Hi, I'd like us to make our own coolant pump for builders of lathes and grinders. It's the immersible kind: it bolts upright to the tank lid, with its own motor on top and the pump end hanging in the liquid. Customers want at least 90 L/min at 2 bar, in thin emulsion or light oil up to 60 °C. It will sit on the settled side of the tank, so no grinding grit, but it has to keep out stray chips over 4 mm. Tanks get run low, so it should still pick up with liquid only 50 mm above its lowest point.

The lid opening is DIN 5440: a 140 mm hole with four M6 bolts on a 160 mm circle. The pump should reach at least 170 mm below the lid but no more than 210, and stand no higher than 270 above it. The outlet is 3/4 NPT female, above the lid, and the cable entry is M20 x 1.5. Supply is three-phase, 60 Hz, 230 or 460 V. We need IP54 for the motor, and moving parts guarded to ISO 13857. One fitter lifts it in, so please stay under 15 kg. I want 8,000 running hours before parts wear out, and the wet end must come apart with hand tools.

Plan on 8,000 a year at a factory cost under $200. We're a pressed-metal and small-motor shop. Our presses have no side actions, and our foundry can't pour pure aluminium.

# The design

**Getting 2 bar through a 140 mm hole**

Two bar is about 20 m of head in emulsion, and I allow 2 m more for losses in the outlet. I size for 100 L/min to have some margin on flow. A two-pole motor at 60 Hz should run near 3,390 rpm under load. A four-pole motor would halve the tip speed and quarter the head, so it is out.

For a small impeller with backward-curved blades I take the delivered head as 0.3 u²/g. A single stage giving 22 m then needs u = 26.8 m/s, which is a 151 mm wheel. That doesn't pass the hole. Two stages need 107 mm wheels; with 7 mm of flow room round them, 1 mm walls and clamps outside, the stack measures about 145 mm. Three 95 mm wheels run at 16.9 m/s and give 8.7 m each, so 26 m less 2 m leaves 24 m. A fourth stage would add 27 mm of depth and take the pump from 190 to 217 mm below the lid, past the limit. So it is three stages at 27 mm pitch.

At closed outlet I take half of u²/g per stage, 3 x 14.5 m, or 4.3 bar. That is the load case for everything that holds pressure.

**Thin walls and three straps**

Cast chambers need 5 mm walls, which would bring the clamps out to 141 mm across. Drawn 304 sheet of 1 mm carries 4.3 bar with a hoop stress of 0.43 x 54.5 / 1 = 23 MPa. It also suits our presses and the cost aim: the upper three chambers are one part, 24,000 a year. Each stands on the rim of the one below, on a coined step, and nests 5 mm into it. The lowest is 1.5 mm thick because no return vanes stiffen its floor. In the others, six vanes and a plate under the floor take out the swirl on the way to the next eye or the head.

Pressure tries to part the stack from the head with at most 0.43 N/mm² x 9,330 mm² = 4.0 kN. Long tie rods would need ears on the intake cup. Instead, three 20 x 4 mm straps hook under the cup, and each ends in a welded M6 stud through a lug on the head. I tighten each to 1.8 kN, 5.4 kN in all. The hook bends over a 6 mm lever: 1,800 x 6 / 53 mm³ is about 200 MPa, plus 23 MPa of direct pull. Annealed 304 yields near 230 MPa, so I ask for bright bar at about 400. The lugs are the widest point under the spigot, 133 mm across.

An O-ring squeezed 20% seals the top chamber to the head. The other joints are metal on metal; what weeps there stays in the tank.

**One shaft, wet below and dry above**

A bought flange motor with a coupling would add some 60 mm to the 242 mm above the lid, which breaks the 270 limit, and it costs a coupling and more bearings. So the motor shaft runs right down through the impellers. It is hardened 420 stainless, 12 mm across at the spline. Four grooves leave a 9 mm core, and 2.65 N m (940 W at 3,390 rpm) puts only 19 MPa on it.

The discs, spacers and seal driver are clamped against a shaft shoulder by one M8 nut, which fixes impeller heights and seal spring length together. The shaft hangs 214 mm below the middle of its lower ball bearing, so a bronze bush near the first impeller, 158 mm down, takes side load. It has 0.3 mm of play and runs on a sintered stainless ring, in the pumped liquid.

Axial thrust at closed outlet is about 1.43 bar x 990 mm² x 3 = 425 N downward. With rotor weight, preload and some 30 N from the seal spring, the 6203 sees about 540 N, which goes into a shoulder of the head.

Leakage round each eye is limited by a PTFE ring with 0.2 mm of radial clearance. It floats under a welded retainer and so follows the eye. Below the first eye, a two-flight screw pushes liquid up when the tank is low. A perforated plate and three side screens, all with 3.2 mm holes, surround the intake.

The shaft seal has bought DIN 24960 faces for a 16 mm shaft, with our own spring and driver. The rotating face's O-ring passes the 12 and 14 mm steps without touching, then climbs a smooth cone to 16 mm. Above it, a rubber thrower flings leakage outward, and a 6 mm hole drains it to the tank.

The head needs a curved waterway round the seal and out to the side, which no steel core can leave. It is sand cast with a core, then turned, bored and threaded. Alkaline emulsion attacks aluminium, so it is grey iron, and I pay for that in mass. To save iron, the waterway widens to 124 mm under the motor, with columns left round the threads for the frame screws, and the neck narrows to 102 mm above its lugs. Taken as a plain 5 mm disc clamped at 62 mm radius, the roof sees 0.75 x 0.43 x 62² / 5² = 50 MPa at closed outlet, a quarter of the strength of common grey iron, and bulges by less than 0.1 mm. The 6 mm floor from which the neck hangs sees about 20 MPa.

**A motor for this foundry**

With pure aluminium ruled out, the rotor cage is A356, which conducts less well. I make its end rings 12 mm high, about 155 mm² in section against 32 mm² for a bar. The core is then ground for a 0.35 mm air gap.

Frame and end shield are die-cast A380, to save mass. The frame is shrunk onto the stator with 0.09 mm of interference. Aluminium outgrows steel by about 0.001 mm per kelvin on this diameter, so the grip is gone at about 90 K of warming; a set screw in a groove keys the stator. The moulded fan blows air down the fins. Its cover rests on four dents, which run out into the crown because our presses can't form an undercut.

Nine terminal studs and six brass links give both voltages. The box stands on the frame with rubber gaskets and metal stops, so the screws clamp metal and the rubber keeps its squeeze.

Bearings, seal faces, O-rings, lip seal, wave washer, gland and fasteners are bought.

**Building it up**

The rotor, with its bearings and thrower, is lowered into the head. The wound stator in its frame follows, then wave washer and end shield. From below come the seal seat, ring, spring and driver, then chambers, spacers and impellers in turn, the priming screw and the shaft nut. The intake goes on and the straps are tightened evenly. Fan, cover and terminal box finish it.

**Against the brief**

- 90 L/min at 2 bar: to be tested. My estimate is 24 m at 100 L/min. In light oil that is only 24 x 0.86 x 0.098 = 2.0 bar, before its drag, so oil isn't shown; if it falls short, the wheels must grow.
- Low-level pick-up at 50 mm: to be tested. The screw flights end 39 mm above the lowest point.
- Liquid at 60 °C: met by the wetted rubbers, which are the first to suffer: NBR stands about 100 °C, FKM 200 °C. The motor's warming over so hot a tank must be tested.
- Chips over 4 mm: met; the screen holes are 3.2 mm.
- Lid opening: met. The spigot is 139.8 mm, with four 7.5 mm holes on 160.
- Depth 170 to 210 mm: met, 190. Height up to 270 mm: met, 242.
- Outlet, cable entry and both voltages: met by the threads and the link board.
- IP54: to be tested.
- Guarding: met at the grille, whose 6 mm square openings have their outer face 10 mm above the blades. Met under the cover's skirt too: the air leaves between the fins through gaps 9 mm wide or more, only 28 mm below the fan, so a ring cast on the end shield parts this airway into slots. They are at most 5.5 mm wide and 13 mm below the blades, where 6 mm and 10 mm are the limits. The motor's warming must be tested with the ring in place, since it throttles the cooling air.
- Under 15 kg: not shown yet; my estimate is 14.7 kg. With a plain 90 mm waterway and a 115 mm neck it would be 15.5 kg; the wider room and the narrower neck save about 110 cm³ of iron, and 110 x 7.2 g is 0.8 kg. That leaves only 0.3 kg for errors in my estimate, so a complete pump must be weighed before release. If it is over, the head must lose more iron.
- 8,000 hours: to be tested, above all for seal and bush. For the lower bearing at closed outlet, 540 N of thrust counts as 1.45 x 540 = 780 N, and (9,500 / 780)³ million turns is about 8,900 h, before any side load.
- Hand tools: met. Three strap nuts and the shaft nut free the wet end.
- $200: not costed; bought parts, metal and shop time must first be added up. Shared chambers, pressed sheet and the single shaft serve it.

Some weak spots stay open. The bush and seal need clean liquid and must never run dry. Yet with 50 mm in the tank both start above the liquid, so such starts need a test, and the buyer must be asked for a level switch. The lower bearing sits in an open pocket, with only the thrower and its own seals against leakage; if the IP54 test finds liquid there, it needs a lip seal below. The wave washer goes flat if the shaft lifts 0.8 mm, so upthrust at starting must be worked out. There is no valve, so the line drains back at rest; whether the buyer wants a check valve is still to be asked.

design.py (build123d, millimetres) builds the pieces and their assembly, and ends with product, the parts list, where each made piece names the folder of its shop programs. Its other words: bodies: what moves as one, the first standing still; joins: how the copies of a body hold; joints: a tree, each at 0 in the pose drawn; flexible: thin and springy; springs: their two ends; order: each copy with the way it comes from, and how far; show: about six seconds of the product at work; stands: false if it is held, hung or bolted down; mounted: what a wall, door or bench holds; in_place: wound, tied or threaded where it sits; yearly: how many are made in a year; spec: the ratings, loads, sizes and flows of such a product; harnesses: wires and cables with their ends, holds and runs, cut to length. Part 1 of 2:

FILE: design.py
"""Vertical immersible coolant pump: three stages on the shaft of a two-pole three-phase motor."""
from math import atan, copysign, cos, degrees, hypot, radians, sin, tan

from build123d import *


# Levels above the floor
HEIGHT, FLANGE_Z, FRAME_Z, SHIELD_Z, COVER_Z = 432, 190, 213, 392, 378
CORE_Z, FAN_Z, THROWER_Z = 255, 406, 200
LOWER_BEARING_Z, UPPER_BEARING_Z = 216, 384

# Lead-ins, as width and length, and the grooves of the 2 mm O-rings
FIT_LEAD, SEAL_LEAD, RUBBER_LEAD, EYE_LEAD = (0.5, 0.5), (1, 3), (0.4, 1.2), (1, 1)
GROOVE_W, GROOVE_DEPTH = 2.8, 1.6

# Chamber stack
STACK_D, STAGE, STAGES = 111, 27, 3
SHEET, THIN, BOTTOM_T, NEST, EYE_HOLE = 1, 0.8, 1.5, 5, 41
STACK_BORE = STACK_D - 2 * SHEET
NEST_D = STACK_BORE - 0.2
STRAP_W, STRAP_H, STRAP_ANGLES = 20, 150, (30, 150, 270)
STRAP_T, SUCTION_T, TOE_R, TOE_H, TOE_SLOT = 4, 2, 41, 13, (9, 21)
SUCTION_H, SUCTION_CORNER = 41, 4
SUCTION_R = STACK_BORE / 2 + SUCTION_T
WINDOW, WINDOW_Z, WINDOW_ANGLES = (46, 22), 21, (90, 210, 330)
SCREEN_R, MESH_D, MESH_PITCH = (STACK_BORE - THIN) / 2, 3.2, 5
SCREEN_ARC = (SCREEN_R, 58, 122)
SCREEN = (SCREEN_R * radians(SCREEN_ARC[2] - SCREEN_ARC[1]), 30)
INLET_D, INLET_RISE, STRAINER_D, STRAINER_SCREW_R = 54, 2.5, 72, 32
STUD_D, STUD_L, STUD_THREAD, STUD_Z = 6, 40, 14, 133
STUD_WIRE = 5.3
STUD_R = (STACK_D + STUD_D) / 2 + 0.1
RIMS = [STRAP_T + SUCTION_H + k * STAGE for k in range(STAGES + 2)]

# Stages, from the rim that each chamber stands on
IMPELLER_D, EYE_D, DISC_Z, SHROUD_Z, BLADES = 95, 39, 10.5, (2, 6.5), 6
EYE_Z, SHROUD_BEND = -4.5, 2.8
BLADE_ARC, BLADE_OFFSET = (37, 25, 112), 17.5  # radius, from, to; centre off the axis
VANE_ARC, VANE_OFFSET, VANE_H = (22, 45, 135), 31, 6.5
PLATE_D, PLATE_HOLE = 97, 17.5
NECK_RING, RETAINER_D, RETAINER_T = (48, EYE_D + 0.4, 2.5), 100, 0.6
SLEEVE_D, SLEEVE_BORE, JOURNAL_H = 16, 12.1, 14
SPACER_H = STAGE - SHEET
BUSH_D, BUSH_H, HUB_D, HUB_FLANGE, HUB_FLANGE_T = 20, 8, 24, 38, 1.2
GUIDE_BUSH = (BUSH_D + 0.07, SLEEVE_D + 0.3, BUSH_H)  # knurled outside
PRIMER_H, FLIGHT_D, FLIGHT_LEAD, FLIGHT_TURN = 34, 34, 28, 170
DISCS = [z + DISC_Z for z in RIMS[:STAGES]]
PRIMER_Z = DISCS[0] - PRIMER_H

# Mechanical seal, DIN 24960 size 16
SEAL_D, SEAT_BORE, SEAL_L, SEAT_H, FACE_H = 16, 27, 35, 8, 10
SPRING_D, SPRING_WIRE, SPRING_FREE = 21.5, 1.8, 25
FINGER_R, FINGER_W, FINGER_H = 12, 4, 23
THROWER = (28, SEAL_D - 0.5, 2)
SPRING_H = SEAL_L - SEAT_H - FACE_H
STOP_Z = DISCS[-1] + STAGE + SHEET
FACE_Z = STOP_Z + SPRING_H
SEAT_Z = FACE_Z + FACE_H

# Pump head, from its mounting face; tank flange to DIN 5440, outlet 3/4-14 NPT
FLANGE_D, FLANGE_T, SPIGOT_D, SPIGOT_H, TANK_PCD, TANK_HOLE = 178, 8, 139.8, 3, 160, 7.5
SPIGOT_CHAMFER, SAND_DRAFT = 2, 1 / 54
NECK_D, NECK_FLAT, LUG_T, LUG_R, MOTOR_D = 115, 50, 8, 8, 141
WAIST_D, ROOM_D, ROOM_Z, COLUMN_D = 102, 124, 2.5, 14  # these save iron
OUTLET_Z, OUTLET_END, OUTLET_ROOT, OUTLET_D, OUTLET_FLATS = 22, 119, 95, 40, 36
NPT_D, NPT_BORE, NPT_PITCH, NPT_FLAT, NPT_TAPER = 26.5, 23.7, 1.814, 0.1, 1 / 16  # at the mouth, ASME B1.20.1
NPT_TURNS, NPT_DEPTH = 9, 22
VOLUTE_D, BOSS_D, LEAK_D, LEAK_Z, THROAT_D, DRAIN_D, DRAIN_Z = 90, 46, 34, -11, 23, 6, -7
NECK_Z, SEAT_TOP = RIMS[-1] - FLANGE_Z, SEAT_Z + SEAT_H - FLANGE_Z
POCKET_BOSS_D, NECK_SPIGOT, FOOT_BORE, SPIGOT_PLAY = 52, 7, 104, 0.06
MOTOR_SPIGOT_D, GROOVE_D, GROOVE_Z = FOOT_BORE - SPIGOT_PLAY, STACK_BORE - 2 * GROOVE_DEPTH, NECK_Z - 4.8
UNDERSIDE = [(0, -SPIGOT_H - 2.5), (SPIGOT_D / 2 - SPIGOT_CHAMFER, -SPIGOT_H)]
DECK_Z, POCKET_Z = FRAME_Z - FLANGE_Z, LOWER_BEARING_Z - FLANGE_Z

# Motor
LOWER_BEARING, UPPER_BEARING = (40, 17, 12), (35, 15, 11)  # 6203 and 6202: outside, bore, width
LIP_SEAL, LIP_SEAL_Z, LIP_STOP_D, WAVE_H = (24, 14, 5), 397.5, 19, 1.2
STATOR_D, STATOR_BORE, AIR_GAP, CORE_H, SLOTS = 106, 56, 0.35, 90, 24
OVERHANG_D, OVERHANG_H = 96, 27
SHIELD_SPIGOT_D = STATOR_D - SPIGOT_PLAY
ROTOR_SEAT, ROTOR_STOCK, BARS, SKEW, END_RING_H = 20, 0.3, 18, 15, 12
COLLAR_D, SPLINE_D, SPLINE_W, SPLINE_ROOT, TIP_D, TIP_Z = 22, 12, 4, 4.5, 8, 8
SPLINE_BORE, ROTOR_D, STATOR_GRIP = 2 * SPLINE_ROOT + 0.4, STATOR_BORE - 2 * AIR_GAP, 0.09
SPLINE_Z, CONE_Z, STEP_Z, TRACK_Z = PRIMER_Z + 2, STOP_Z + 3, LOWER_BEARING_Z - 4, UPPER_BEARING_Z + UPPER_BEARING[2] + 1
FAN_D, FAN_H, FAN_SEAT, FAN_FLAT, FAN_HUB_H = 116, 16, 12, 5, 12
CLIP_D, CLIP_GROOVE, CLIP_Z = 9, 1.15, FAN_Z + FAN_HUB_H + 0.1  # DIN 6799
LOCK_Z, LOCK_W, LOCK_R = 282, 6, STATOR_D / 2 - 1.5  # set screw in a groove along the stator
FRAME_H, BARREL_D, BELT_H, FOOT_T, FOOT_PCD = SHIELD_Z - FRAME_Z, 114, 54, 7, 130
FINS, FIN_PITCH, FIN_T, FIN_R, FIN_FOOT_R = 7, 12, 2.2, 69.25, 65
TAG_Z, TAG_H = 38, 9
EAR_R, EAR_ANGLE, EAR_T, EAR_BOSS_H, SHIELD_H, REST_H = 62, 17, 4, 11, 12, 8
GUARD_R = (62.2, 64.4)  # leaves slots under 6 wide, 13 below the fan, ISO 13857
COVER_H, COVER_CORNER, COVER_SCREW_Z = HEIGHT - COVER_Z, 10, 399
DENT_Z, DENT_W, DENT_H, DENT_DEPTH = 21, 14, 15.5, 2
GRILLE_D, GRILLE_HOLE, GRILLE_PITCH = 104, (6, 6, 1), 8  # 10 above the fan, ISO 13857

# Terminal box, from the middle of the frame's pad
PAD_Y, PAD_Z, PAD_W, BOX_W, BOX_H, BOX_CORNER, WALL, LID_H = 61, 257, 80, 83, 36, 7, 2.5, 9
RUBBER_FREE, RUBBER = 1.5, 1.2  # gaskets as cut and as squeezed
LID_SCREWS, LID_SEAT = 70, 6.5
GLAND_D, GLAND_Y, GLAND_Z = 20, 19, 19  # cable entry M20 x 1.5
GLAND_SEAT, GLAND_X = 28, BOX_W / 2 - 0.8
KNOCK_OUT_D, KNOCK_OUT_X, KNOCK_OUT_Y = 22, BOX_W / 2 - 2.1, 13
LAND_D = 6.4  # metal stops that stand through the gaskets
BOX_SCREWS = [(x, y) for x in (-25, 25) for y in (-33, 33)]
BOARD_SCREWS = [(-28, 0), (28, 0)]
LEADS, LEAD_WINDOW, LEAD_LIP = (29, -17), (11, 22, 4), (8, 19, 2.5)
EARTH, EARTH_H, EARTH_HOLE = (-28, -17), 10, 11
BOARD_W, BOARD_Y, BOARD_H, BOARD_T, STUD_PITCH = 45, -11, 16, 3, 16
TERMINALS = [(i * STUD_PITCH, BOARD_Y - j * STUD_PITCH) for j in (-1, 0, 1) for i in (-1, 0, 1)]  # T1-3, T7-9, T4-6
LINK_W, WASHER_T = 9, 0.5
PAD = Plane((0, -PAD_Y, PAD_Z), (1, 0, 0), (0, -1, 0))
FLOOR_Z = RUBBER + WALL
LID_Z = BOX_H + 2 * RUBBER
LINK_Z = FLOOR_Z + BOARD_H + 2
CLAMPS = [(x, y, LINK_Z + THIN * (1 if y > BOARD_Y else 2)) for x, y in TERMINALS]

M4_HOLE, M5_HOLE, M6_HOLE, STUD_HOLE, LAND_HOLE = 4.5, 5.5, 6.6, 4.3, LAND_D + 0.1
FOOT_THREAD, PAD_THREAD, LID_THREAD = 11, 9, 11

UP = (Align.CENTER, Align.CENTER, Align.MIN)
CUT = Mode.SUBTRACT


def section(*corners):
    """Half section of a round piece; a corner is (r, z) or (r, z, fillet)."""
    with BuildSketch(Plane.XZ) as s:
        Polygon(*[c[:2] for c in corners], align=None)
        for r, z, radius in [c for c in corners if len(c) == 3]:
            fillet(s.vertices().sort_by_distance((r, z))[0], radius)
    return s.sketch


def sheet_section(thickness, radius, *points):
    """Section of formed sheet; the metal lies to the left of the line."""
    with BuildSketch(Plane.XZ) as s:
        with BuildLine():
            FilletPolyline(*points, radius=radius)
            offset(amount=thickness, side=Side.LEFT)
        make_face()
    return s.sketch


def curved_strip(radius, start, end):
    with BuildSketch() as s:
        with BuildLine():
            inner, outer = (CenterArc((0, 0), radius + side, start, end - start) for side in (-THIN / 2, THIN / 2))
            Line(inner @ 0, outer @ 0)
            Line(inner @ 1, outer @ 1)
        make_face()
    return s.sketch


def round_body(d, z0, z1, mode=Mode.ADD):
    with Locations((0, 0, z0)):
        Cylinder(d / 2, z1 - z0, align=UP, mode=mode)


def tapped(d, core, length):
    """Blind thread that runs down from the current places, with its drilled run-out."""
    round_body(d, -length, 0, CUT)
    round_body(core, -length - 2, 0, CUT)


def bored(d, mouth, floor, lead=FIT_LEAD):
    """Bore about z, with a lead-in at its mouth."""
    throat = mouth + copysign(lead[1], floor - mouth)
    revolve(section((0, mouth), (d / 2 + lead[0], mouth), (d / 2, throat), (d / 2, floor), (0, floor)), Axis.Z, mode=CUT)


def ring(outside, bore, height):
    with BuildPart() as p:
        round_body(outside, 0, height)
        Hole(bore / 2)
    return p.part


def spline_hole():
    with BuildSketch() as s:
        Circle(SLEEVE_BORE / 2)
        with PolarLocations(SPLINE_BORE / 2 + 1, 4):
            Rectangle(2, SPLINE_W - 0.2, mode=CUT)
    return s.sketch


def mesh(columns, rows):
    """Centres of staggered perforations."""
    return [((i - (columns - 1 - j % 2) / 2) * MESH_PITCH, j * MESH_PITCH * sin(radians(60)))
            for j in range(-(rows // 2), rows // 2 + 1) for i in range(columns - j % 2)]


SCREEN_HOLES = mesh(9, 5)
STRAINER_HOLES = [c for c in mesh(11, 11) if hypot(*c) < (INLET_D - MESH_D) / 2]
GRILLE = [(x, y) for x, y, _ in (g.position for g in GridLocations(GRILLE_PITCH, GRILLE_PITCH, 12, 12))
          if hypot(abs(x) + GRILLE_HOLE[0] / 2, abs(y) + GRILLE_HOLE[1] / 2) < GRILLE_D / 2]


# ---- Pump head

def outlet_plane(y, z=OUTLET_Z):
    return Plane((0, y, z), (1, 0, 0), (0, 1, 0))


def outlet_boss(end=OUTLET_END):
    with BuildPart() as p:
        with BuildSketch(outlet_plane(66, 11.5)):
            Ellipse(22, 11)
        with BuildSketch(outlet_plane(74, 11.5)):
            Ellipse(22, 11)
        with BuildSketch(outlet_plane(OUTLET_ROOT - 8)):
            Ellipse(OUTLET_FLATS / 2, OUTLET_D / 2 - 1.5)
        with BuildSketch(outlet_plane(OUTLET_ROOT)):
            Ellipse(OUTLET_FLATS / 2 - 0.5, OUTLET_D / 2 - 1)
        loft(ruled=True)
        with BuildSketch(outlet_plane(OUTLET_ROOT)):
            Circle(OUTLET_D / 2)
            Rectangle(OUTLET_FLATS, 2 * OUTLET_D, mode=Mode.INTERSECT)
        extrude(amount=end - OUTLET_ROOT)
    return p.part


def taper_thread():
    """Bore and groove of the pipe thread, from its mouth upward."""
    with BuildPart() as p:
        Cone(NPT_BORE / 2, (NPT_BORE - NPT_DEPTH * NPT_TAPER) / 2, NPT_DEPTH, align=UP)
    turns, depth = [], (NPT_D - NPT_BORE) / 2 + 0.06
    half = NPT_FLAT / 2 + depth * tan(radians(30))
    for z in (k * NPT_PITCH for k in range(-1, NPT_TURNS)):
        r = (NPT_D - z * NPT_TAPER) / 2
        with BuildPart() as turn:
            with BuildLine():
                Helix(NPT_PITCH, NPT_PITCH, r, (0, 0, z), cone_angle=-degrees(atan(NPT_TAPER / 2)))
            sweep(section((r, z - NPT_FLAT / 2), (r, z + NPT_FLAT / 2), (r - depth, z + half), (r - depth, z - half)),
                  is_frenet=True)
        turns.append(turn.part)
    return [p.part, *turns]


def head_waterway(reach=0):
    """Cored room round the seal boss, and the passage that dips under the motor"""
    bottom, boss_end, roof = NECK_Z - NECK_SPIGOT - reach, SEAT_TOP - SEAT_H + 1, DECK_Z - 5
    with BuildPart() as p:
        revolve(section((0, bottom), (VOLUTE_D / 2, bottom), (VOLUTE_D / 2, ROOM_Z, 1.5), (ROOM_D / 2, ROOM_Z + 0.5, 3),
                        (ROOM_D / 2, roof - 0.5, 5), (BOSS_D / 2, roof + 1, 5),
                        (BOSS_D / 2, boss_end, 3), (0, boss_end)), Axis.Z)
        with PolarLocations(FOOT_PCD / 2, 4, 45):  # columns round the threads for the frame screws
            round_body(COLUMN_D, 0, DECK_Z, CUT)
        with Locations(outlet_plane(0, DRAIN_Z)):
            round_body(DRAIN_D + 9, -VOLUTE_D, 0, CUT)
        for y, z, wide, high in ((34, 11, 16, 6), (76, 11, 16, 6), (OUTLET_ROOT - 6, OUTLET_Z, 9.6, 9.5),
                                 (OUTLET_END + reach, OUTLET_Z, 9.6, 9.5)):
            with BuildSketch(outlet_plane(y, z)):
                Ellipse(wide, high)
        loft(ruled=True)
    return p.part


def head_neck():
    """Neck under the flange, with three strap lugs and spanner room over each."""
    with BuildPart() as p:
        round_body(NECK_D, NECK_Z, NECK_Z + LUG_T)
        round_body(WAIST_D, NECK_Z + LUG_T, -SPIGOT_H)
        with BuildSketch(Plane.XY.offset(NECK_Z + LUG_T)), PolarLocations(NECK_FLAT, 3, STRAP_ANGLES[0]):
            Polygon((0, 0), (-1, -35), (10, -35), (10, 35), (-1, 35), align=None)
        extrude(amount=-NECK_Z, mode=CUT)
        with BuildSketch(Plane.XY.offset(NECK_Z)) as lugs:
            with PolarLocations(STUD_R, 3, STRAP_ANGLES[0]):
                Polygon((-12, -22), (LUG_R * 1.45, 0), (-12, 22), align=None)
            fillet(lugs.vertices().sort_by_distance((0, 0))[-3:], LUG_R)
        extrude(amount=LUG_T)
    return p.part


def head_flange():
    """Flange and motor deck. The flange's top has only one degree of draft, so the tank bolts seat on it as cast."""
    with BuildPart() as p:
        round_body(FLANGE_D, 0, DECK_Z)
        split(bisect_by=Plane((0, 0, FLANGE_T + 0.8), z_dir=(SAND_DRAFT, 0, 1)), keep=Keep.BOTTOM)
        round_body(MOTOR_D, 0, DECK_Z)
        fillet(p.edges().filter_by(GeomType.ELLIPSE), 2.5)
        split(bisect_by=Plane.YZ)
        mirror(about=Plane.YZ)
    return p.part


def make_pump_head():
    top = POCKET_Z + LOWER_BEARING[2]
    with BuildPart() as p:
        add(head_flange())
        revolve(section(*UNDERSIDE, (SPIGOT_D / 2, SPIGOT_CHAMFER - SPIGOT_H), (SPIGOT_D / 2, 0), (0, 0)), Axis.Z)
        round_body(MOTOR_SPIGOT_D, DECK_Z, POCKET_Z)
        round_body(POCKET_BOSS_D, POCKET_Z, top)
        add(head_neck())
        round_body(NEST_D, NECK_Z - NECK_SPIGOT, NECK_Z)
        add(Pos(Z=GROOVE_Z) * ring(STACK_D, GROOVE_D, GROOVE_W), mode=CUT)
        add(outlet_boss())
        add(head_waterway(), mode=CUT)
        bored(LOWER_BEARING[0], top, POCKET_Z)
        round_body(LEAK_D, LEAK_Z, POCKET_Z, CUT)
        round_body(THROAT_D, SEAT_TOP, LEAK_Z, CUT)
        bored(SEAT_BORE, SEAT_TOP - SEAT_H, SEAT_TOP, SEAL_LEAD)
        for cut in taper_thread():
            add(outlet_plane(OUTLET_END).location * Rot(X=180) * cut, mode=CUT)
        with Locations(outlet_plane(0, DRAIN_Z)):
            round_body(DRAIN_D, -NECK_FLAT, 0, CUT)
        with PolarLocations(TANK_PCD / 2, 4, 45):
            Hole(TANK_HOLE / 2)
        with PolarLocations(STUD_R, 3, STRAP_ANGLES[0]):
            round_body(M6_HOLE, NECK_Z, NECK_Z + LUG_T, CUT)
        with Locations((0, 0, DECK_Z)), PolarLocations(FOOT_PCD / 2, 4, 45):
            tapped(5, 4.2, FOOT_THREAD)
    return p.part


# ---- Chambers and intake

def chamber_cup(t):
    """The coined step at its foot stands on the rim of the chamber below."""
    foot, bore, floor = NEST_D / 2, STACK_BORE / 2, SHEET - NEST
    with BuildPart() as p:
        revolve(section((0, floor - t), (foot, floor - t, 2 + t), (foot, 0), (bore + t, 0), (bore + t, STAGE),
                        (bore, STAGE), (bore, t), (foot - t, t, t), (foot - t, floor, 2), (0, floor)), Axis.Z)
    return p.part


def make_chamber(t=SHEET):
    with BuildPart() as p:
        add(chamber_cup(t))
        bored(STACK_BORE, STAGE, STAGE / 2, RUBBER_LEAD)
        Hole(EYE_HOLE / 2)
    return p.part


def make_bottom_chamber():
    """Of thicker sheet: no vanes stiffen its floor against the first stage's pressure."""
    return make_chamber(BOTTOM_T)


def make_neck_ring():
    outside, bore, height = NECK_RING
    with BuildPart() as p:
        round_body(outside, 0, height)
        bored(bore, height, 0, EYE_LEAD)
    return p.part


def make_retainer(hole=EYE_HOLE, rim=RETAINER_D):
    """The neck ring floats in its middle; the welded flange lies far from the PTFE."""
    edge, room, flange = NECK_RING[0] / 2 + 0.5, NECK_RING[2] + 0.3, RETAINER_D / 2 - 8
    with BuildPart() as p:
        revolve(sheet_section(RETAINER_T, 1.8, (hole / 2, room), (edge, room), (edge + 1.2, room - 1),
                              (flange - 2, room - 1), (flange, 0), (rim / 2, 0)), Axis.Z)
    return p.part


def make_return_vane():
    with BuildPart() as p:
        extrude(curved_strip(*VANE_ARC), VANE_H)
    return p.part


def make_vane_plate():
    return ring(PLATE_D, PLATE_HOLE, SHEET)


def make_bearing_hub():
    with BuildPart() as p:
        round_body(HUB_FLANGE, 0, HUB_FLANGE_T)
        round_body(HUB_D, 0, BUSH_H)
        bored(BUSH_D, BUSH_H, 0)
    return p.part


def make_guide_bush():
    return ring(*GUIDE_BUSH)


def suction_cup():
    recess = STRAINER_D / 2 + 1
    with BuildPart() as p:
        revolve(sheet_section(SUCTION_T, [2, 4, SUCTION_CORNER], (0, INLET_RISE), (recess, INLET_RISE),
                              (recess + 3, 0), (SUCTION_R, 0), (SUCTION_R, SUCTION_H)), Axis.Z)
    return p.part


def toe_slots():
    with BuildSketch() as s, PolarLocations(TOE_R + STRAP_T, 3, STRAP_ANGLES[0]):
        RectangleRounded(*TOE_SLOT, 0.8)
    return s.sketch


def make_suction_chamber():
    with BuildPart() as p:
        add(suction_cup())
        Hole(INLET_D / 2)
        with PolarLocations(STRAINER_SCREW_R, 3, WINDOW_ANGLES[0]):
            Hole(4 / 2)
        extrude(toe_slots(), TOE_H, mode=CUT)
        with BuildSketch(*[Plane.YZ.rotated((0, 0, a)) for a in WINDOW_ANGLES]):
            with Locations((0, WINDOW_Z)):
                SlotOverall(*WINDOW)
        extrude(amount=STACK_D, mode=CUT)
    return p.part


def make_strainer():
    with BuildPart() as p:
        with BuildSketch():
            Circle(STRAINER_D / 2)
            with Locations(STRAINER_HOLES):
                Circle(MESH_D / 2, mode=CUT)
            with PolarLocations(STRAINER_SCREW_R, 3, WINDOW_ANGLES[0]):
                Circle(M4_HOLE / 2, mode=CUT)
        extrude(amount=THIN)
    return p.part


def make_side_screen():
    with BuildPart() as p:
        extrude(curved_strip(*SCREEN_ARC), SCREEN[1] / 2, both=True)
        with Locations([Rot(Z=degrees(u / SCREEN_R)) * Pos(0, SCREEN_R, v) * Rot(X=90) for u, v in SCREEN_HOLES]):
            Cylinder(MESH_D / 2, 3 * THIN, mode=CUT)
    return p.part


def make_strap():
    """The hook passes under the suction chamber, with its toe in a slot; the stud lies in a fork, on the line of pull."""
    outside = SUCTION_R + STRAP_T
    with BuildPart() as p:
        extrude(sheet_section(STRAP_T, [2 * STRAP_T, SUCTION_CORNER + STRAP_T], (TOE_R, TOE_H), (TOE_R, 0),
                              (outside, 0), (outside, STRAP_H)), STRAP_W / 2, both=True)
        with BuildSketch(Plane.YZ):
            SlotCenterPoint((0, STRAP_H), (0, STUD_Z), STUD_WIRE)
        extrude(amount=STACK_D, mode=CUT)
    return p.part


def make_strap_stud():
    with BuildPart() as p:
        round_body(STUD_WIRE, 0, STUD_L)
        round_body(STUD_D, STUD_L - STUD_THREAD, STUD_L)
    return p.part


# ---- Rotating stack

def make_impeller_disc():
    with BuildPart() as p:
        round_body(IMPELLER_D, 0, SHEET)
        extrude(spline_hole(), SHEET, mode=CUT)
    return p.part


def make_impeller_shroud():
    bore = EYE_D / 2 - THIN
    with BuildPart() as p:
        revolve(sheet_section(THIN, SHROUD_BEND, (IMPELLER_D / 2, SHROUD_Z[1]), (bore, SHROUD_Z[0]), (bore, EYE_Z)),
                Axis.Z)
    return p.part


def make_impeller_blade():
    """Curved backward, 20 degrees to the rim; its lower edge follows the cone of the shroud."""
    bore, rim = EYE_D / 2 - THIN, IMPELLER_D / 2
    with BuildPart() as p:
        extrude(Pos(-BLADE_OFFSET, 0) * curved_strip(*BLADE_ARC), DISC_Z)
        revolve(section((bore, 0), (rim, 0), (rim, SHROUD_Z[1]), (bore, SHROUD_Z[0])), Axis.Z, mode=CUT)
    return p.part


def make_spacer():
    return ring(SLEEVE_D, SLEEVE_BORE, SPACER_H)


def make_short_spacer():
    return ring(SLEEVE_D, SLEEVE_BORE, SPACER_H - JOURNAL_H)


def make_bearing_ring():
    return ring(SLEEVE_D, SLEEVE_BORE, JOURNAL_H)


def make_priming_hub():
    with BuildPart() as p:
        round_body(SLEEVE_D, 0, PRIMER_H)
        extrude(spline_hole(), PRIMER_H, mode=CUT)
    return p.part


def helicoid(r0, r1, z0, z1, turn=FLIGHT_TURN):
    with BuildPart() as p:
        with BuildLine():
            Helix(FLIGHT_LEAD, FLIGHT_LEAD * turn / 360, r0)
        sweep(section((r0, z0), (r1, z0), (r1, z1), (r0, z1)), is_frenet=True)
    return p.part


def make_priming_flight():
    return helicoid(SLEEVE_D / 2, FLIGHT_D / 2, 0, SHEET)


def make_seal_driver():
    """Splined washer whose two fingers turn the seal ring."""
    outside = FINGER_R + SHEET
    with BuildPart() as p:
        round_body(2 * (FINGER_R - SHEET), 0, SHEET)
        extrude(sheet_section(SHEET, 2 * SHEET, (-outside, FINGER_H), (-outside, 0), (outside, 0),
                              (outside, FINGER_H)), FINGER_W / 2, both=True)
        extrude(spline_hole(), SHEET, mode=CUT)
    return p.part


def make_seal_spring():
    return ring(SPRING_D, SPRING_D - 2 * SPRING_WIRE, SPRING_H)


def make_seal_ring():
    with BuildPart() as p:
        round_body(SEAT_BORE, 0, FACE_H - 1)
        round_body(SEAL_D + 6, 0, FACE_H)
        Hole(SEAL_D / 2 + 0.1)
        round_body(SEAL_D + 2 * GROOVE_DEPTH, (FACE_H - GROOVE_W) / 2, (FACE_H + GROOVE_W) / 2, CUT)
        with PolarLocations(FINGER_R + 0.8, 2):
            Box(2, FINGER_W + 0.2, FINGER_H - SPRING_H + 1, align=UP, mode=CUT)
    return p.part


def make_seal_seat():
    with BuildPart() as p:
        round_body(SEAT_BORE - 2 * GROOVE_DEPTH, 0, SEAT_H)
        round_body(SEAT_BORE - 0.2, 0, 3.6)
        round_body(SEAT_BORE - 0.2, 3.6 + GROOVE_W, SEAT_H)
        Hole(SEAL_D / 2 + 0.5)
    return p.part


def make_thrower():
    return ring(*THROWER)


# ---- Motor

# Diameter and upper end of each step; bearing seats m5
SHAFT = [(TIP_D, SPLINE_Z), (SPLINE_D, STOP_Z), (SEAL_D - 2 * SEAL_LEAD[0], CONE_Z), (SEAL_D, STEP_Z),
         (LOWER_BEARING[1] + 0.01, LOWER_BEARING_Z + LOWER_BEARING[2]), (COLLAR_D, CORE_Z),
         (ROTOR_SEAT + 0.05, CORE_Z + CORE_H), (ROTOR_SEAT - 0.5, UPPER_BEARING_Z),
         (UPPER_BEARING[1] + 0.01, TRACK_Z), (LIP_SEAL[1], FAN_Z), (FAN_SEAT, FAN_Z + FAN_H)]
SHAFT_STEPS = [(d, z0, z1) for (d, z1), (_, z0) in zip(SHAFT, [(0, TIP_Z), *SHAFT])]
RELIEF_D, RELIEF_W, CENTRE_DEPTH = 6.2, 2.5, 2.6
# The seal's O-ring passes clear of the stack's shoulder and the spline's ends, and then climbs a smooth cone.
LOWER_LEADS = {TIP_Z: FIT_LEAD, CONE_Z: SEAL_LEAD, STEP_Z: (0.4, 1)}
UPPER_LEADS = {TRACK_Z: (0.4, 1), FAN_Z: (0.6, 2), FAN_Z + FAN_H: FIT_LEAD}


def shaft_step(d, z0, z1):
    """Corners (r, z) of one step and its lead-ins, from below."""
    (w0, l0), (w1, l1) = LOWER_LEADS.get(z0, (0, 0)), UPPER_LEADS.get(z1, (0, 0))
    return list(dict.fromkeys([(d / 2 - w0, z0), (d / 2, z0 + l0), (d / 2, z1 - l1), (d / 2 - w1, z1)]))


def make_shaft():
    with BuildPart() as p:
        corners = dict.fromkeys(corner for step in SHAFT_STEPS for corner in shaft_step(*step))
        revolve(section((0, TIP_Z), *corners, (0, SHAFT[-1][1])), Axis.Z)
        with Locations(Pos(Z=TIP_Z), Pos(Z=SHAFT[-1][1]) * Rot(X=180)):  # 60 degree centre holes
            Cone(CENTRE_DEPTH * tan(radians(30)), 0, CENTRE_DEPTH, align=UP, mode=CUT)
        with Locations((0, 0, SPLINE_Z - RELIEF_W)):
            add(ring(SPLINE_D, RELIEF_D, RELIEF_W), mode=CUT)
        with BuildSketch(*[Plane.YZ.rotated((0, 0, a)).offset(SPLINE_ROOT) for a in range(0, 360, 90)]):
            with Locations((0, (SPLINE_Z + STOP_Z) / 2)):
                SlotCenterToCenter(STOP_Z - SPLINE_Z, SPLINE_W, rotation=90)
        extrude(amount=SPLINE_W, mode=CUT)
        with Locations((FAN_FLAT + 2, 0, FAN_Z)):
            Box(4, FAN_SEAT, FAN_H, align=UP, mode=CUT)
        with Locations((0, 0, CLIP_Z)):
            add(ring(COLLAR_D, CLIP_D, CLIP_GROOVE), mode=CUT)
    return p.part


def rotor_bars():
    with BuildSketch() as slot:
        Polygon((18.5, -1.2), (27, -2.6), (27, 2.6), (18.5, 1.2), align=None)
    bar = Solid.extrude_linear_with_rotation(slot.face(), (0, 0, 0), (0, 0, CORE_H), SKEW)
    return [Rot(Z=k * 360 / BARS) * bar for k in range(BARS)]


def make_rotor_core(stock=0):
    with BuildPart() as p:
        add(ring(ROTOR_D + stock, ROTOR_SEAT - stock, CORE_H))
        add(rotor_bars(), mode=CUT)
    return p.part


def end_rings():
    with BuildPart() as p:
        revolve(section((14, 0), (14.5, -END_RING_H, 1), (27, -END_RING_H, 1), (27.4, 0)), Axis.Z)
        mirror(about=Plane.XY.offset(CORE_H / 2))
    return p.part


def make_rotor_cage():
    with BuildPart() as p:
        add(end_rings())
        add(rotor_bars())
    return p.part


def stator_slots():
    bore = STATOR_BORE / 2
    with BuildSketch() as s:
        with PolarLocations(bore, SLOTS):
            Polygon((1, -2.1), (13.5, -3.8), (13.5, 3.8), (1, 2.1), align=None)
        fillet(s.vertices(), 1.5)
    return s.sketch


def make_stator_core(stock=0):
    with BuildPart() as p:
        with BuildSketch():
            Circle((STATOR_D + STATOR_GRIP + stock) / 2)
            Circle(STATOR_BORE / 2, mode=CUT)
            add(stator_slots(), mode=CUT)
            with PolarLocations(STATOR_BORE / 2, SLOTS):
                Rectangle(4, 2.2, mode=CUT)
            with Locations((0, -LOCK_R - 2)):
                RectangleRounded(LOCK_W, 4, 0.3, mode=CUT)
        extrude(amount=CORE_H)
    return p.part


def make_winding():
    # Three phases in two halves each; slot paper and wedges are within its room
    inner, outer = STATOR_BORE / 2 + 0.8, OVERHANG_D / 2
    with BuildPart() as p:
        revolve(section((inner, -3), (inner + 2, -OVERHANG_H, 6), (outer, -OVERHANG_H, 4), (outer, -3, 4)), Axis.Z)
        mirror(about=Plane.XY.offset(CORE_H / 2))
        extrude(Pos(Z=-3) * stator_slots(), CORE_H + 6)
    return p.part


def pad_pocket():
    """Hollow of the terminal pad, between its six screw bosses."""
    with BuildSketch() as s:
        RectangleRounded(PAD_W - 8, PAD_W - 8, 2)
        with Locations([(x, y + (4 if y > 0 else -4)) for x, y in BOX_SCREWS]):
            SlotCenterToCenter(8, 8, rotation=90, mode=CUT)
        with Locations(BOARD_SCREWS):
            Circle(4, mode=CUT)
    return s.sketch


def finned_barrel(tips):
    with BuildSketch() as s:
        with PolarLocations(tips - 15, 4), GridLocations(0, FIN_PITCH, 1, FINS):
            Trapezoid(FIN_T + 1.6, 30, 88.5, rotation=-90)
        Circle(tips, mode=Mode.INTERSECT)
        Circle(BARREL_D / 2)
        fillet(s.vertices(), 0.9)
    return s.sketch


def frame_body():
    """The frame's outside; each of its four banks of fins is drawn by one slide."""
    pad = Plane(Pos(Z=-FRAME_Z) * PAD.location)
    last_fin = FINS // 2 * FIN_PITCH
    with BuildPart() as p:
        loft([finned_barrel(FIN_FOOT_R), Pos(Z=FRAME_H) * finned_barrel(FIN_R)], ruled=True)
        with Locations(pad):
            Box(BOX_W + 6, BOX_W + 6, BOX_H, align=UP, mode=CUT)
        with BuildSketch():  # feet
            with PolarLocations(0, 2), Locations((last_fin, last_fin)):
                Polygon((0, 0), (30, 0.8), (30, 30), (0, 30), align=None)
            mirror(about=Plane.YZ)
            Circle(MOTOR_D / 2, mode=Mode.INTERSECT)
        extrude(amount=FOOT_T)
        with BuildSketch(Plane.XY.offset(FRAME_H)):  # bosses for the end shield
            with PolarLocations(EAR_R, 4), Locations((0, 1.5 * FIN_PITCH)):
                Rectangle(24, FIN_PITCH)
            Circle(FIN_R, mode=Mode.INTERSECT)
        extrude(amount=-EAR_BOSS_H)
        with BuildSketch(Plane.XY.offset(TAG_Z)):  # split lug for the rating tag
            with Locations((BARREL_D / 2, FIN_PITCH / 2)):
                Rectangle(16, FIN_PITCH)
                Trapezoid(3.5, 18, 86, rotation=90, mode=CUT)
        extrude(amount=TAG_H)
        with BuildSketch(pad):
            RectangleRounded(PAD_W, PAD_W, BOX_CORNER - 1)
        extrude(amount=-23, taper=-1)
        with BuildSketch(pad):
            add(pad_pocket())
        extrude(amount=-20, taper=2, mode=CUT)
        r = BARREL_D / 2
        revolve(section((0, 0), (r + 2.5, 0), (r + 2.5, FOOT_T - 1), (r + 1, FOOT_T), (r + 1, BELT_H - 1),
                        (r - 0.3, BELT_H), (r - 0.3, FRAME_H), (0, FRAME_H)), Axis.Z)
        with BuildSketch(pad), Locations(LEADS):
            RectangleRounded(*LEAD_WINDOW)
        extrude(amount=-25, taper=2, mode=CUT)
        with Locations(pad.offset(-16)), Locations(EARTH):  # earth post, which stands up into the box
            Cone(5, 4.3, 16 + EARTH_H, align=UP)
        for side in (-1, 1):  # shallow pips on the pad's cheeks
            with BuildSketch(Plane.YZ.offset(side * PAD_W / 2)), Locations((10 - PAD_Y, pad.origin.Z)):
                with GridLocations(0, 30, 1, 2):
                    Circle(5)
            extrude(amount=0.5, both=True, mode=CUT)
    return p.part


def make_frame():
    with BuildPart() as p:
        add(frame_body())
        bored(STATOR_D, FRAME_H, CORE_Z - FRAME_Z)
        bored(FOOT_BORE, 0, FRAME_H)
        with PolarLocations(FOOT_PCD / 2, 4, 45):
            round_body(M5_HOLE, 0, FOOT_T, CUT)
        with Locations((0, 0, FRAME_H)), PolarLocations(EAR_R, 4, EAR_ANGLE):
            round_body(4, -EAR_BOSS_H, 0, CUT)
        with Locations(Pos(Z=-FRAME_Z) * PAD.location), Locations(*BOX_SCREWS, *BOARD_SCREWS, (*EARTH, EARTH_H)):
            tapped(4, 3.3, PAD_THREAD)
        with Locations(Pos(Z=LOCK_Z - FRAME_Z) * Rot(X=90)):
            round_body(4, 0, PAD_Y, CUT)
    return p.part


def shield_body(stock=0):
    """Four ears bolt to the frame; the fan cover's dents rest on four tabs, and two more take its screws."""
    low, spigot, rim = UPPER_BEARING_Z - SHIELD_Z, SHIELD_SPIGOT_D / 2, BARREL_D / 2
    with BuildPart() as p:
        revolve(section((0, low), (21, low), (21.4, 0, 1.5), (spigot - 4, 0, 1.5), (spigot - 3.5, -4),
                        (spigot + stock, -4), (spigot + 1.4 * stock, -stock), (rim, -stock), (rim - 0.2, EAR_T),
                        (21.4, EAR_T, 1), (21.2, 8, 2), (16, 8, 1), (15.8, SHIELD_H), (0, SHIELD_H)), Axis.Z)
        with BuildSketch(Plane.XY.offset(-stock)):
            with PolarLocations(EAR_R - 3, 4, EAR_ANGLE):
                SlotCenterToCenter(6, 10)
            with Locations(*PolarLocations(EAR_R - 2, 2), *PolarLocations(EAR_R - 2, 4, 45)):
                Rectangle(12, 10)
        extrude(amount=EAR_T + stock, taper=2)
        for count, start, height in ((2, 0, SHIELD_H), (4, 45, REST_H)):
            with BuildSketch(Plane.XY.offset(-stock)), PolarLocations(FIN_R - 3.3, count, start):
                RectangleRounded(6.8, 11, 2.5)
            extrude(amount=height + stock, taper=1)
        inner, outer = GUARD_R  # ring through ears and tabs, which guards the fan from below
        revolve(section((inner, 1), (outer, 1), (outer - 0.1, EAR_T), (inner + 0.1, EAR_T)), Axis.Z)
    return p.part


def make_end_shield():
    low = UPPER_BEARING_Z - SHIELD_Z
    roof = low + UPPER_BEARING[2] + WAVE_H
    with BuildPart() as p:
        add(shield_body())
        bored(UPPER_BEARING[0], low, roof)
        bored(LIP_SEAL[0], roof, LIP_SEAL_Z + LIP_SEAL[2] - SHIELD_Z, RUBBER_LEAD)
        Hole(LIP_STOP_D / 2)
        with PolarLocations(EAR_R, 4, EAR_ANGLE):
            Hole(M4_HOLE / 2)
        with Locations([Pos(Z=COVER_SCREW_Z - SHIELD_Z) * Rot(Y=a) for a in (-90, 90)]):
            round_body(4, EAR_R, MOTOR_D / 2, CUT)
    return p.part


def make_fan():
    with BuildPart() as p:
        with BuildSketch():
            Circle(FAN_D / 2)
        extrude(amount=2, taper=2)
        with BuildSketch(), PolarLocations(FAN_D / 2 - 19, 9):
            Rectangle(36, 2)
        extrude(amount=FAN_H, taper=1)
        with BuildSketch():
            Circle(FAN_SEAT / 2 + 3)
        extrude(amount=FAN_HUB_H, taper=1)
        with BuildSketch():
            Circle(FAN_SEAT / 2 - 0.05)
            with Locations((FAN_FLAT + 2, 0)):
                Rectangle(4, FAN_SEAT, mode=CUT)
        extrude(amount=FAN_HUB_H, taper=0.55, mode=CUT)
    return p.part


def cover_dents(skin=0):
    # Four V-shaped dents with a skin of sheet; they run out into the crown to leave the draw die
    side, shoulder, mouth = DENT_W / 2, DENT_Z + DENT_H, MOTOR_D / 2 + 0.5 - skin * 2 ** 0.5
    with BuildPart() as p:
        with BuildSketch(*[Plane.YZ.rotated((0, 0, a)).offset(mouth) for a in range(0, 360, 90)]):
            Polygon((0, DENT_Z), (side, shoulder), (side + 1, COVER_H), (-side - 1, COVER_H), (-side, shoulder), align=None)
        extrude(amount=MOTOR_D / 2 - DENT_DEPTH - skin - mouth, taper=45)
    return p.part


def cover_cup():
    r, top, crown = MOTOR_D / 2, COVER_H - 2, GRILLE_D / 2 + 2
    with BuildPart() as p:
        revolve(section((0, 0), (r - 0.5, 0), (r - 0.5, top - 0.5, COVER_CORNER - 0.5), (0, top - 0.5)), Axis.Z)
        add(cover_dents(SHEET), mode=Mode.INTERSECT)
        revolve(sheet_section(SHEET, [COVER_CORNER, 4, 4], (r, 0), (r, top), (crown + 4, top), (crown, COVER_H),
                              (0, COVER_H)), Axis.Z)
        add(cover_dents(), mode=CUT)
    return p.part


def make_fan_cover():
    with BuildPart() as p:
        add(cover_cup())
        with Locations(Pos(Z=COVER_SCREW_Z - COVER_Z) * Rot(Z=-45) * Rot(Y=90)):
            Hole(M4_HOLE / 2)
        with BuildSketch(), Locations(GRILLE):
            RectangleRounded(*GRILLE_HOLE)
        extrude(amount=COVER_H, mode=CUT)
    return p.part


# ---- Terminal box

def lid_screws():
    return GridLocations(LID_SCREWS, LID_SCREWS, 2, 2)


def box_opening(gland_pad=False, inset=0):
    """The room between the walls and the four corner posts."""
    walls, posts = BOX_W - 6 - 2 * inset, LID_SCREWS - 9 - 2 * inset
    with BuildSketch() as s:
        with PolarLocations(0, 2, 0, 180):
            Rectangle(walls, posts)
        if gland_pad:
            with Locations((-BOX_W / 2, GLAND_Y)):
                Rectangle(12, GLAND_SEAT, mode=CUT)
        fillet(s.vertices(), 1.4)
    return s.sketch


def break_groove():
    """Groove round the knock-out, a spare entry for an M20 gland and its lock nut."""
    hole, mouth = GLAND_D / 2 + 0.25, KNOCK_OUT_D / 2
    with BuildPart() as p:
        revolve(section((hole - 1, KNOCK_OUT_X), (hole, KNOCK_OUT_X), (mouth, BOX_W / 2), (mouth - 2.5, BOX_W / 2)), Axis.Z)
    return p.part


def box_casting():
    with BuildPart() as p:
        with BuildSketch(Plane.XY.offset(BOX_H)):
            RectangleRounded(BOX_W, BOX_W, BOX_CORNER)
        extrude(amount=-BOX_H, taper=1)
        with BuildSketch(Plane.XY.offset(BOX_H)):
            add(box_opening(gland_pad=True))
        extrude(amount=WALL - BOX_H, taper=1, mode=CUT)
        fillet(p.edges().filter_by_position(Axis.Z, WALL - 0.1, WALL + 0.1), 0.6)
        with lid_screws():  # corner posts cored from behind
            Cone(2.9, 2.3, BOX_H - LID_THREAD - 5, align=UP, mode=CUT)
            round_body(LAND_D, BOX_H, BOX_H + RUBBER)
        with Locations(BOX_SCREWS + BOARD_SCREWS):
            round_body(LAND_D, -RUBBER, 0)
        with BuildSketch():
            with Locations(LEADS):
                RectangleRounded(*LEAD_WINDOW)
            with Locations(EARTH):
                Circle(EARTH_HOLE / 2)
            with Locations(BOX_SCREWS + BOARD_SCREWS):
                Circle(M4_HOLE / 2)
        extrude(amount=WALL, both=True, mode=CUT)
        add(Pos(0, KNOCK_OUT_Y, GLAND_Z) * Rot(Y=90) * break_groove(), mode=CUT)
    return p.part


def make_terminal_box():
    with BuildPart() as p:
        add(box_casting())
        with Locations((0, 0, BOX_H + RUBBER)), lid_screws():
            tapped(4, 3.3, LID_THREAD)
        with Locations(Pos(0, GLAND_Y, GLAND_Z) * Rot(Y=-90)):
            round_body(GLAND_D, BOX_W / 2 - 8, BOX_W, CUT)
            round_body(GLAND_SEAT, GLAND_X, BOX_W, CUT)
    return p.part


def make_lid():
    with BuildPart() as p:
        with BuildSketch():
            RectangleRounded(BOX_W + 1, BOX_W + 1, BOX_CORNER)
        extrude(amount=LID_H, taper=2)
        fillet(p.edges().group_by(Axis.Z)[-1], 1.5)
        extrude(Pos(Z=LID_H - WALL) * box_opening(inset=0.3), WALL - LID_H, taper=-3, mode=CUT)
        fillet(p.edges(Select.LAST).group_by(Axis.Z)[-1], 0.8)
        with Locations((0, 0, LID_SEAT)), lid_screws():
            Cone(4.3, 4.5, LID_H - LID_SEAT, align=UP, mode=CUT)
        with lid_screws():
            Cone(2.6, 2.25, LID_SEAT, align=UP, mode=CUT)
    return p.part


def make_lid_gasket():
    with BuildPart() as p:
        with BuildSketch():
            RectangleRounded(BOX_W, BOX_W, BOX_CORNER)
            add(box_opening(inset=2), mode=CUT)
            with lid_screws():
                Circle(LAND_HOLE / 2, mode=CUT)
        extrude(amount=RUBBER_FREE)
    return p.part


def make_box_gasket():
    """Its lip keeps the winding leads off the edges of both metal windows."""
    with BuildPart() as p:
        with BuildSketch():
            RectangleRounded(PAD_W, PAD_W, BOX_CORNER - 1)
            with Locations(LEADS):
                RectangleRounded(*LEAD_LIP, mode=CUT)
            with Locations(EARTH):
                Circle(EARTH_HOLE / 2, mode=CUT)
            with Locations(BOX_SCREWS + BOARD_SCREWS):
                Circle(LAND_HOLE / 2, mode=CUT)
        extrude(amount=RUBBER_FREE)
    return p.part


def make_terminal_board():
    """It lies below the supply cable's way; deep hexagon pockets keep the stud heads from turning and off the floor."""
    with BuildPart() as p:
        with BuildSketch(), Locations((0, BOARD_Y)):
            RectangleRounded(BOARD_W, BOARD_W, BOARD_W / 2 - STUD_PITCH)
        extrude(amount=BOARD_H, taper=1)
        with BuildSketch():
            SlotCenterPoint((0, 0), BOARD_SCREWS[1], 9)
        extrude(amount=BOARD_T, taper=1)
        with BuildSketch(), Locations(TERMINALS):
            RegularPolygon(3.75, 6, major_radius=False)
        extrude(amount=BOARD_H - BOARD_T, taper=1, mode=CUT)
        with Locations(TERMINALS + BOARD_SCREWS):
            Hole(STUD_HOLE / 2)
    return p.part


def make_link():
    """They lie in pairs for 460 V; singly they join T1-T7, T2-T8, T3-T9 and T4-T5-T6 for 230 V."""
    with BuildPart() as p:
        with BuildSketch():
            SlotCenterToCenter(STUD_PITCH, LINK_W, rotation=90)
            with GridLocations(0, STUD_PITCH, 1, 2):
                Circle(STUD_HOLE / 2, mode=CUT)
        extrude(amount=THIN)
    return p.part


# ---- Bought parts

def make_pan_screw(d, length):
    head, high = {4: (8, 3.1), 5: (9.5, 3.7)}[d]
    with BuildPart() as p:
        revolve(section((0, -length), (d / 2, -length), (d / 2, 0), (head / 2, 0), (head / 2, high, 0.55 * high),
                        (0, high)), Axis.Z)
        with Locations((0, 0, high)), PolarLocations(0, 2, 0, 180):
            Box(d, d / 5, high, mode=CUT)
    return p.part


def make_set_screw(d, length):
    with BuildPart() as p:
        round_body(d, -length, 0)
        add(Pos(Z=-d / 2) * hexagon(d / 2, d), mode=CUT)
    return p.part


def make_fan_clip():
    with BuildPart() as p:
        add(ring(18.5, CLIP_D, CLIP_GROOVE - 0.05))
        with Locations((CLIP_D, 0)):
            Box(2 * CLIP_D, 0.85 * CLIP_D, CLIP_D, mode=CUT)
    return p.part


def hexagon(flats, height):
    with BuildPart() as p:
        with BuildSketch():
            RegularPolygon(flats / 2, 6, major_radius=False)
        extrude(amount=height)
    return p.part


def make_nut(d, flats, height, collar=0):
    with BuildPart() as p:
        add(hexagon(flats, height))
        round_body(flats - 1, 0, height + collar)
        Hole(d / 2)
    return p.part


def make_terminal_stud():
    with BuildPart() as p:
        add(hexagon(7, 2.8))
        round_body(4, -12, 0)
    return p.part


def make_bearing(outside, bore, width):
    """The inner ring with its track, and the outer ring with balls and shields."""
    shoulder = bore + 0.32 * (outside - bore)
    with BuildPart() as inner:
        add(ring(shoulder, bore, width))
        with Locations((0, 0, width / 2)):
            Torus(shoulder / 2 + 2, 2.53, mode=CUT)
    with BuildPart() as outer:
        add(ring(outside, shoulder + 0.2, width))
        with Locations((0, 0, width / 2)):
            Torus(shoulder / 2 + 2, 2.5)
    return inner.part, outer.part


def make_wave_washer():
    # 2.4 high when free and 60 N as fitted; drawn only 0.4 higher than its gap
    outside = UPPER_BEARING[0] - 0.6
    crests = [(x, WAVE_H - 0.1 if x % 20 else -0.3) for x in range(-20, 21, 10)]
    with BuildPart() as p:
        extrude(sheet_section(0.4, 4, *crests), outside, both=True)
        with Locations((0, 0, -1)):
            add(ring(outside, outside - 6, 2 * WAVE_H), mode=Mode.INTERSECT)
    return p.part


def make_lip_seal():
    outside, bore, width = LIP_SEAL[0] / 2, LIP_SEAL[1] / 2, LIP_SEAL[2]
    with BuildPart() as p:
        revolve(section((outside + 0.1, 0), (outside + 0.1, width), (bore + 0.8, width), (bore - 0.1, 1),
                        (bore + 1.2, 1), (bore + 2, width - 1.2), (outside - 1.2, width - 1.2), (outside - 1.2, 0)),
                Axis.Z)
    return p.part


def make_gland():
    with BuildPart() as p:
        revolve(section((0, -8), (GLAND_D / 2, -8), (GLAND_D / 2, 0), (13, 0), (13, 5), (12, 5), (12, 7), (13.4, 7),
                        (13.4, 24, 5), (0, 24)), Axis.Z)
        with Locations((0, 0, 1)):
            add(hexagon(27, 4))
        with Locations((0, 0, 7)):
            add(hexagon(27, 9))
        Hole(6)
        round_body(15, 22, 24, CUT)
    return p.part


def make_gland_plug():
    with BuildPart() as p:
        round_body(12, -14, 0)
        round_body(14, 0, 1)
    return p.part


def around(count, start=0):
    return [Rot(Z=start + k * 360 / count) for k in range(count)]


def on_pad(x, y, z):
    return PAD.location * Pos(x, y, z)

if __name__ == "__main__":
    chamber, neck_ring, retainer = make_chamber(), make_neck_ring(), make_retainer()
    vane, vane_plate, screen = make_return_vane(), make_vane_plate(), make_side_screen()
    disc, shroud, blade, spacer = make_impeller_disc(), make_impeller_shroud(), make_impeller_blade(), make_spacer()
    strap, stud, link, terminal = make_strap(), make_strap_stud(), make_link(), make_terminal_stud()
    thin_nut, terminal_nut, spring_washer = make_nut(4, 7, 2), make_nut(4, 7, 3.2), ring(9, 4.3, WASHER_T)
    lower_inner, lower_outer = make_bearing(*LOWER_BEARING)
    upper_inner, upper_outer = make_bearing(*UPPER_BEARING)
    flip, toothed_washer = Rot(X=180), ring(8, 4.3, WASHER_T)
    floors = [z - NEST + SHEET for z in RIMS[:STAGES]]
    returns = [z - NEST - VANE_H for z in RIMS[1:-1]]
    straps, windows = around(3, STRAP_ANGLES[0]), around(3, WINDOW_ANGLES[0])
    strainer_z, lug_z = STRAP_T + INLET_RISE - THIN, FLANGE_Z + NECK_Z + LUG_T
    wave_z = UPPER_BEARING_Z + UPPER_BEARING[2]
    entry = on_pad(-GLAND_X, GLAND_Y, RUBBER + GLAND_Z) * Rot(Y=-90)
    assembly = Compound(children=[
        Pos(Z=FLANGE_Z) * make_pump_head(),  # Pump head-1
        Pos(Z=FLANGE_Z + GROOVE_Z + GROOVE_W / 2) * Torus(53.5, 1),  # Head O-ring-1
        Pos(Z=RIMS[0]) * make_bottom_chamber(),  # Bottom chamber-1
        *[Pos(Z=z) * chamber for z in RIMS[1:-1]],  # Chamber
        *[Pos(Z=z) * neck_ring for z in floors],  # Neck ring
        *[Pos(Z=z) * retainer for z in floors],  # Retainer
        *[turn * Pos(-VANE_OFFSET, 0, z) * vane for z in returns for turn in around(BLADES)],  # Return vane
        *[Pos(Z=z - SHEET) * vane_plate for z in returns],  # Vane plate
        Pos(Z=returns[0]) * make_bearing_hub(),  # Bearing hub-1
        Pos(Z=returns[0]) * make_guide_bush(),  # Guide bush-1
        Pos(Z=STRAP_T) * make_suction_chamber(),  # Suction chamber-1
        *[turn * Pos(Z=STRAP_T + WINDOW_Z) * screen for turn in around(3)],  # Side screen
        Pos(Z=strainer_z) * make_strainer(),  # Strainer-1
        *[turn * Pos(STRAINER_SCREW_R, 0, strainer_z) * flip * make_pan_screw(4, 6) for turn in windows],  # Strainer screw
        *[turn * strap for turn in straps],  # Strap
        *[turn * Pos(STUD_R, 0, STUD_Z) * stud for turn in straps],  # Strap stud
        *[turn * Pos(STUD_R, 0, lug_z) * ring(12, 6.4, 1.6) for turn in straps],  # Strap washer
        *[turn * Pos(STUD_R, 0, lug_z + 1.6) * make_nut(6, 10, 5.2) for turn in straps],  # Strap nut
        Location() * make_shaft(),  # Shaft-1
        *[Pos(Z=z) * disc for z in DISCS],  # Impeller disc
        *[Pos(Z=z) * shroud for z in RIMS[:STAGES]],  # Impeller shroud
        *[turn * Pos(Z=z) * blade for z in RIMS[:STAGES] for turn in around(BLADES)],  # Impeller blade
        *[Pos(Z=z + SHEET) * spacer for z in DISCS[1:]],  # Spacer
        Pos(Z=DISCS[0] + SHEET) * make_bearing_ring(),  # Bearing ring-1
        Pos(Z=DISCS[0] + SHEET + JOURNAL_H) * make_short_spacer(),  # Short spacer-1
        Pos(Z=PRIMER_Z) * make_priming_hub(),  # Priming hub-1
        *[turn * Pos(Z=PRIMER_Z + 3) * make_priming_flight() for turn in around(2)],  # Priming flight
        Pos(Z=PRIMER_Z) * flip * ring(16, 8.4, 1.6),  # Shaft washer-1
        Pos(Z=PRIMER_Z - 1.6) * flip * make_nut(8, 13, 6.8, 2.4),  # Shaft nut-1
        Pos(Z=STOP_Z - SHEET) * make_seal_driver(),  # Seal driver-1
        Pos(Z=STOP_Z) * make_seal_spring(),  # Seal spring-1
        Pos(Z=FACE_Z) * make_seal_ring(),  # Seal ring-1
        Pos(Z=FACE_Z + FACE_H / 2) * Torus(8.75, 1),  # Shaft O-ring-1
        Pos(Z=SEAT_Z) * make_seal_seat(),  # Seal seat-1
        Pos(Z=SEAT_Z + 5) * Torus(12.75, 1),  # Seat O-ring-1
        Pos(Z=THROWER_Z) * make_thrower(),  # Thrower-1
        Pos(Z=LOWER_BEARING_Z) * lower_inner,  # Lower bearing inner-1
        Pos(Z=LOWER_BEARING_Z) * lower_outer,  # Lower bearing outer-1
        Pos(Z=UPPER_BEARING_Z) * upper_inner,  # Upper bearing inner-1
        Pos(Z=UPPER_BEARING_Z) * upper_outer,  # Upper bearing outer-1
        Pos(Z=CORE_Z) * make_rotor_core(),  # Rotor core-1
        Pos(Z=CORE_Z) * make_rotor_cage(),  # Rotor cage-1
        Pos(Z=CORE_Z) * make_stator_core(),  # Stator core-1
        Pos(Z=CORE_Z) * make_winding(),  # Winding-1
        Pos(Z=FRAME_Z) * make_frame(),  # Frame-1
        Pos(0, -LOCK_R - 8, LOCK_Z) * Rot(X=90) * make_set_screw(4, 8),  # Stator screw-1
        *[turn * Pos(FOOT_PCD / 2, 0, FRAME_Z + FOOT_T) * make_pan_screw(5, 16) for turn in around(4, 45)],  # Frame screw
        Pos(Z=wave_z) * make_wave_washer(),  # Wave washer-1
        Pos(Z=SHIELD_Z) * make_end_shield(),  # End shield-1
        Pos(Z=LIP_SEAL_Z) * make_lip_seal(),  # Lip seal-1
        *[turn * Pos(EAR_R, 0, SHIELD_Z + EAR_T) * make_pan_screw(4, 14) for turn in around(4, EAR_ANGLE)],  # Shield screw
        Pos(Z=FAN_Z) * make_fan(),  # Fan-1
        Pos(Z=CLIP_Z) * make_fan_clip(),  # Fan clip-1
        Pos(Z=COVER_Z) * Rot(Z=45) * make_fan_cover(),  # Fan cover-1
        *[turn * Pos(MOTOR_D / 2, 0, COVER_SCREW_Z) * Rot(Y=90) * make_pan_screw(4, 8) for turn in around(2)],  # Cover screw
        on_pad(0, 0, RUBBER - RUBBER_FREE) * make_box_gasket(),  # Box gasket-1
        on_pad(0, 0, RUBBER) * make_terminal_box(),  # Terminal box-1
        *[on_pad(x, y, FLOOR_Z) * toothed_washer for x, y in BOX_SCREWS],  # Box washer
        *[on_pad(x, y, FLOOR_Z + WASHER_T) * make_pan_screw(4, 12) for x, y in BOX_SCREWS],  # Box screw
        on_pad(0, 0, FLOOR_Z) * make_terminal_board(),  # Terminal board-1
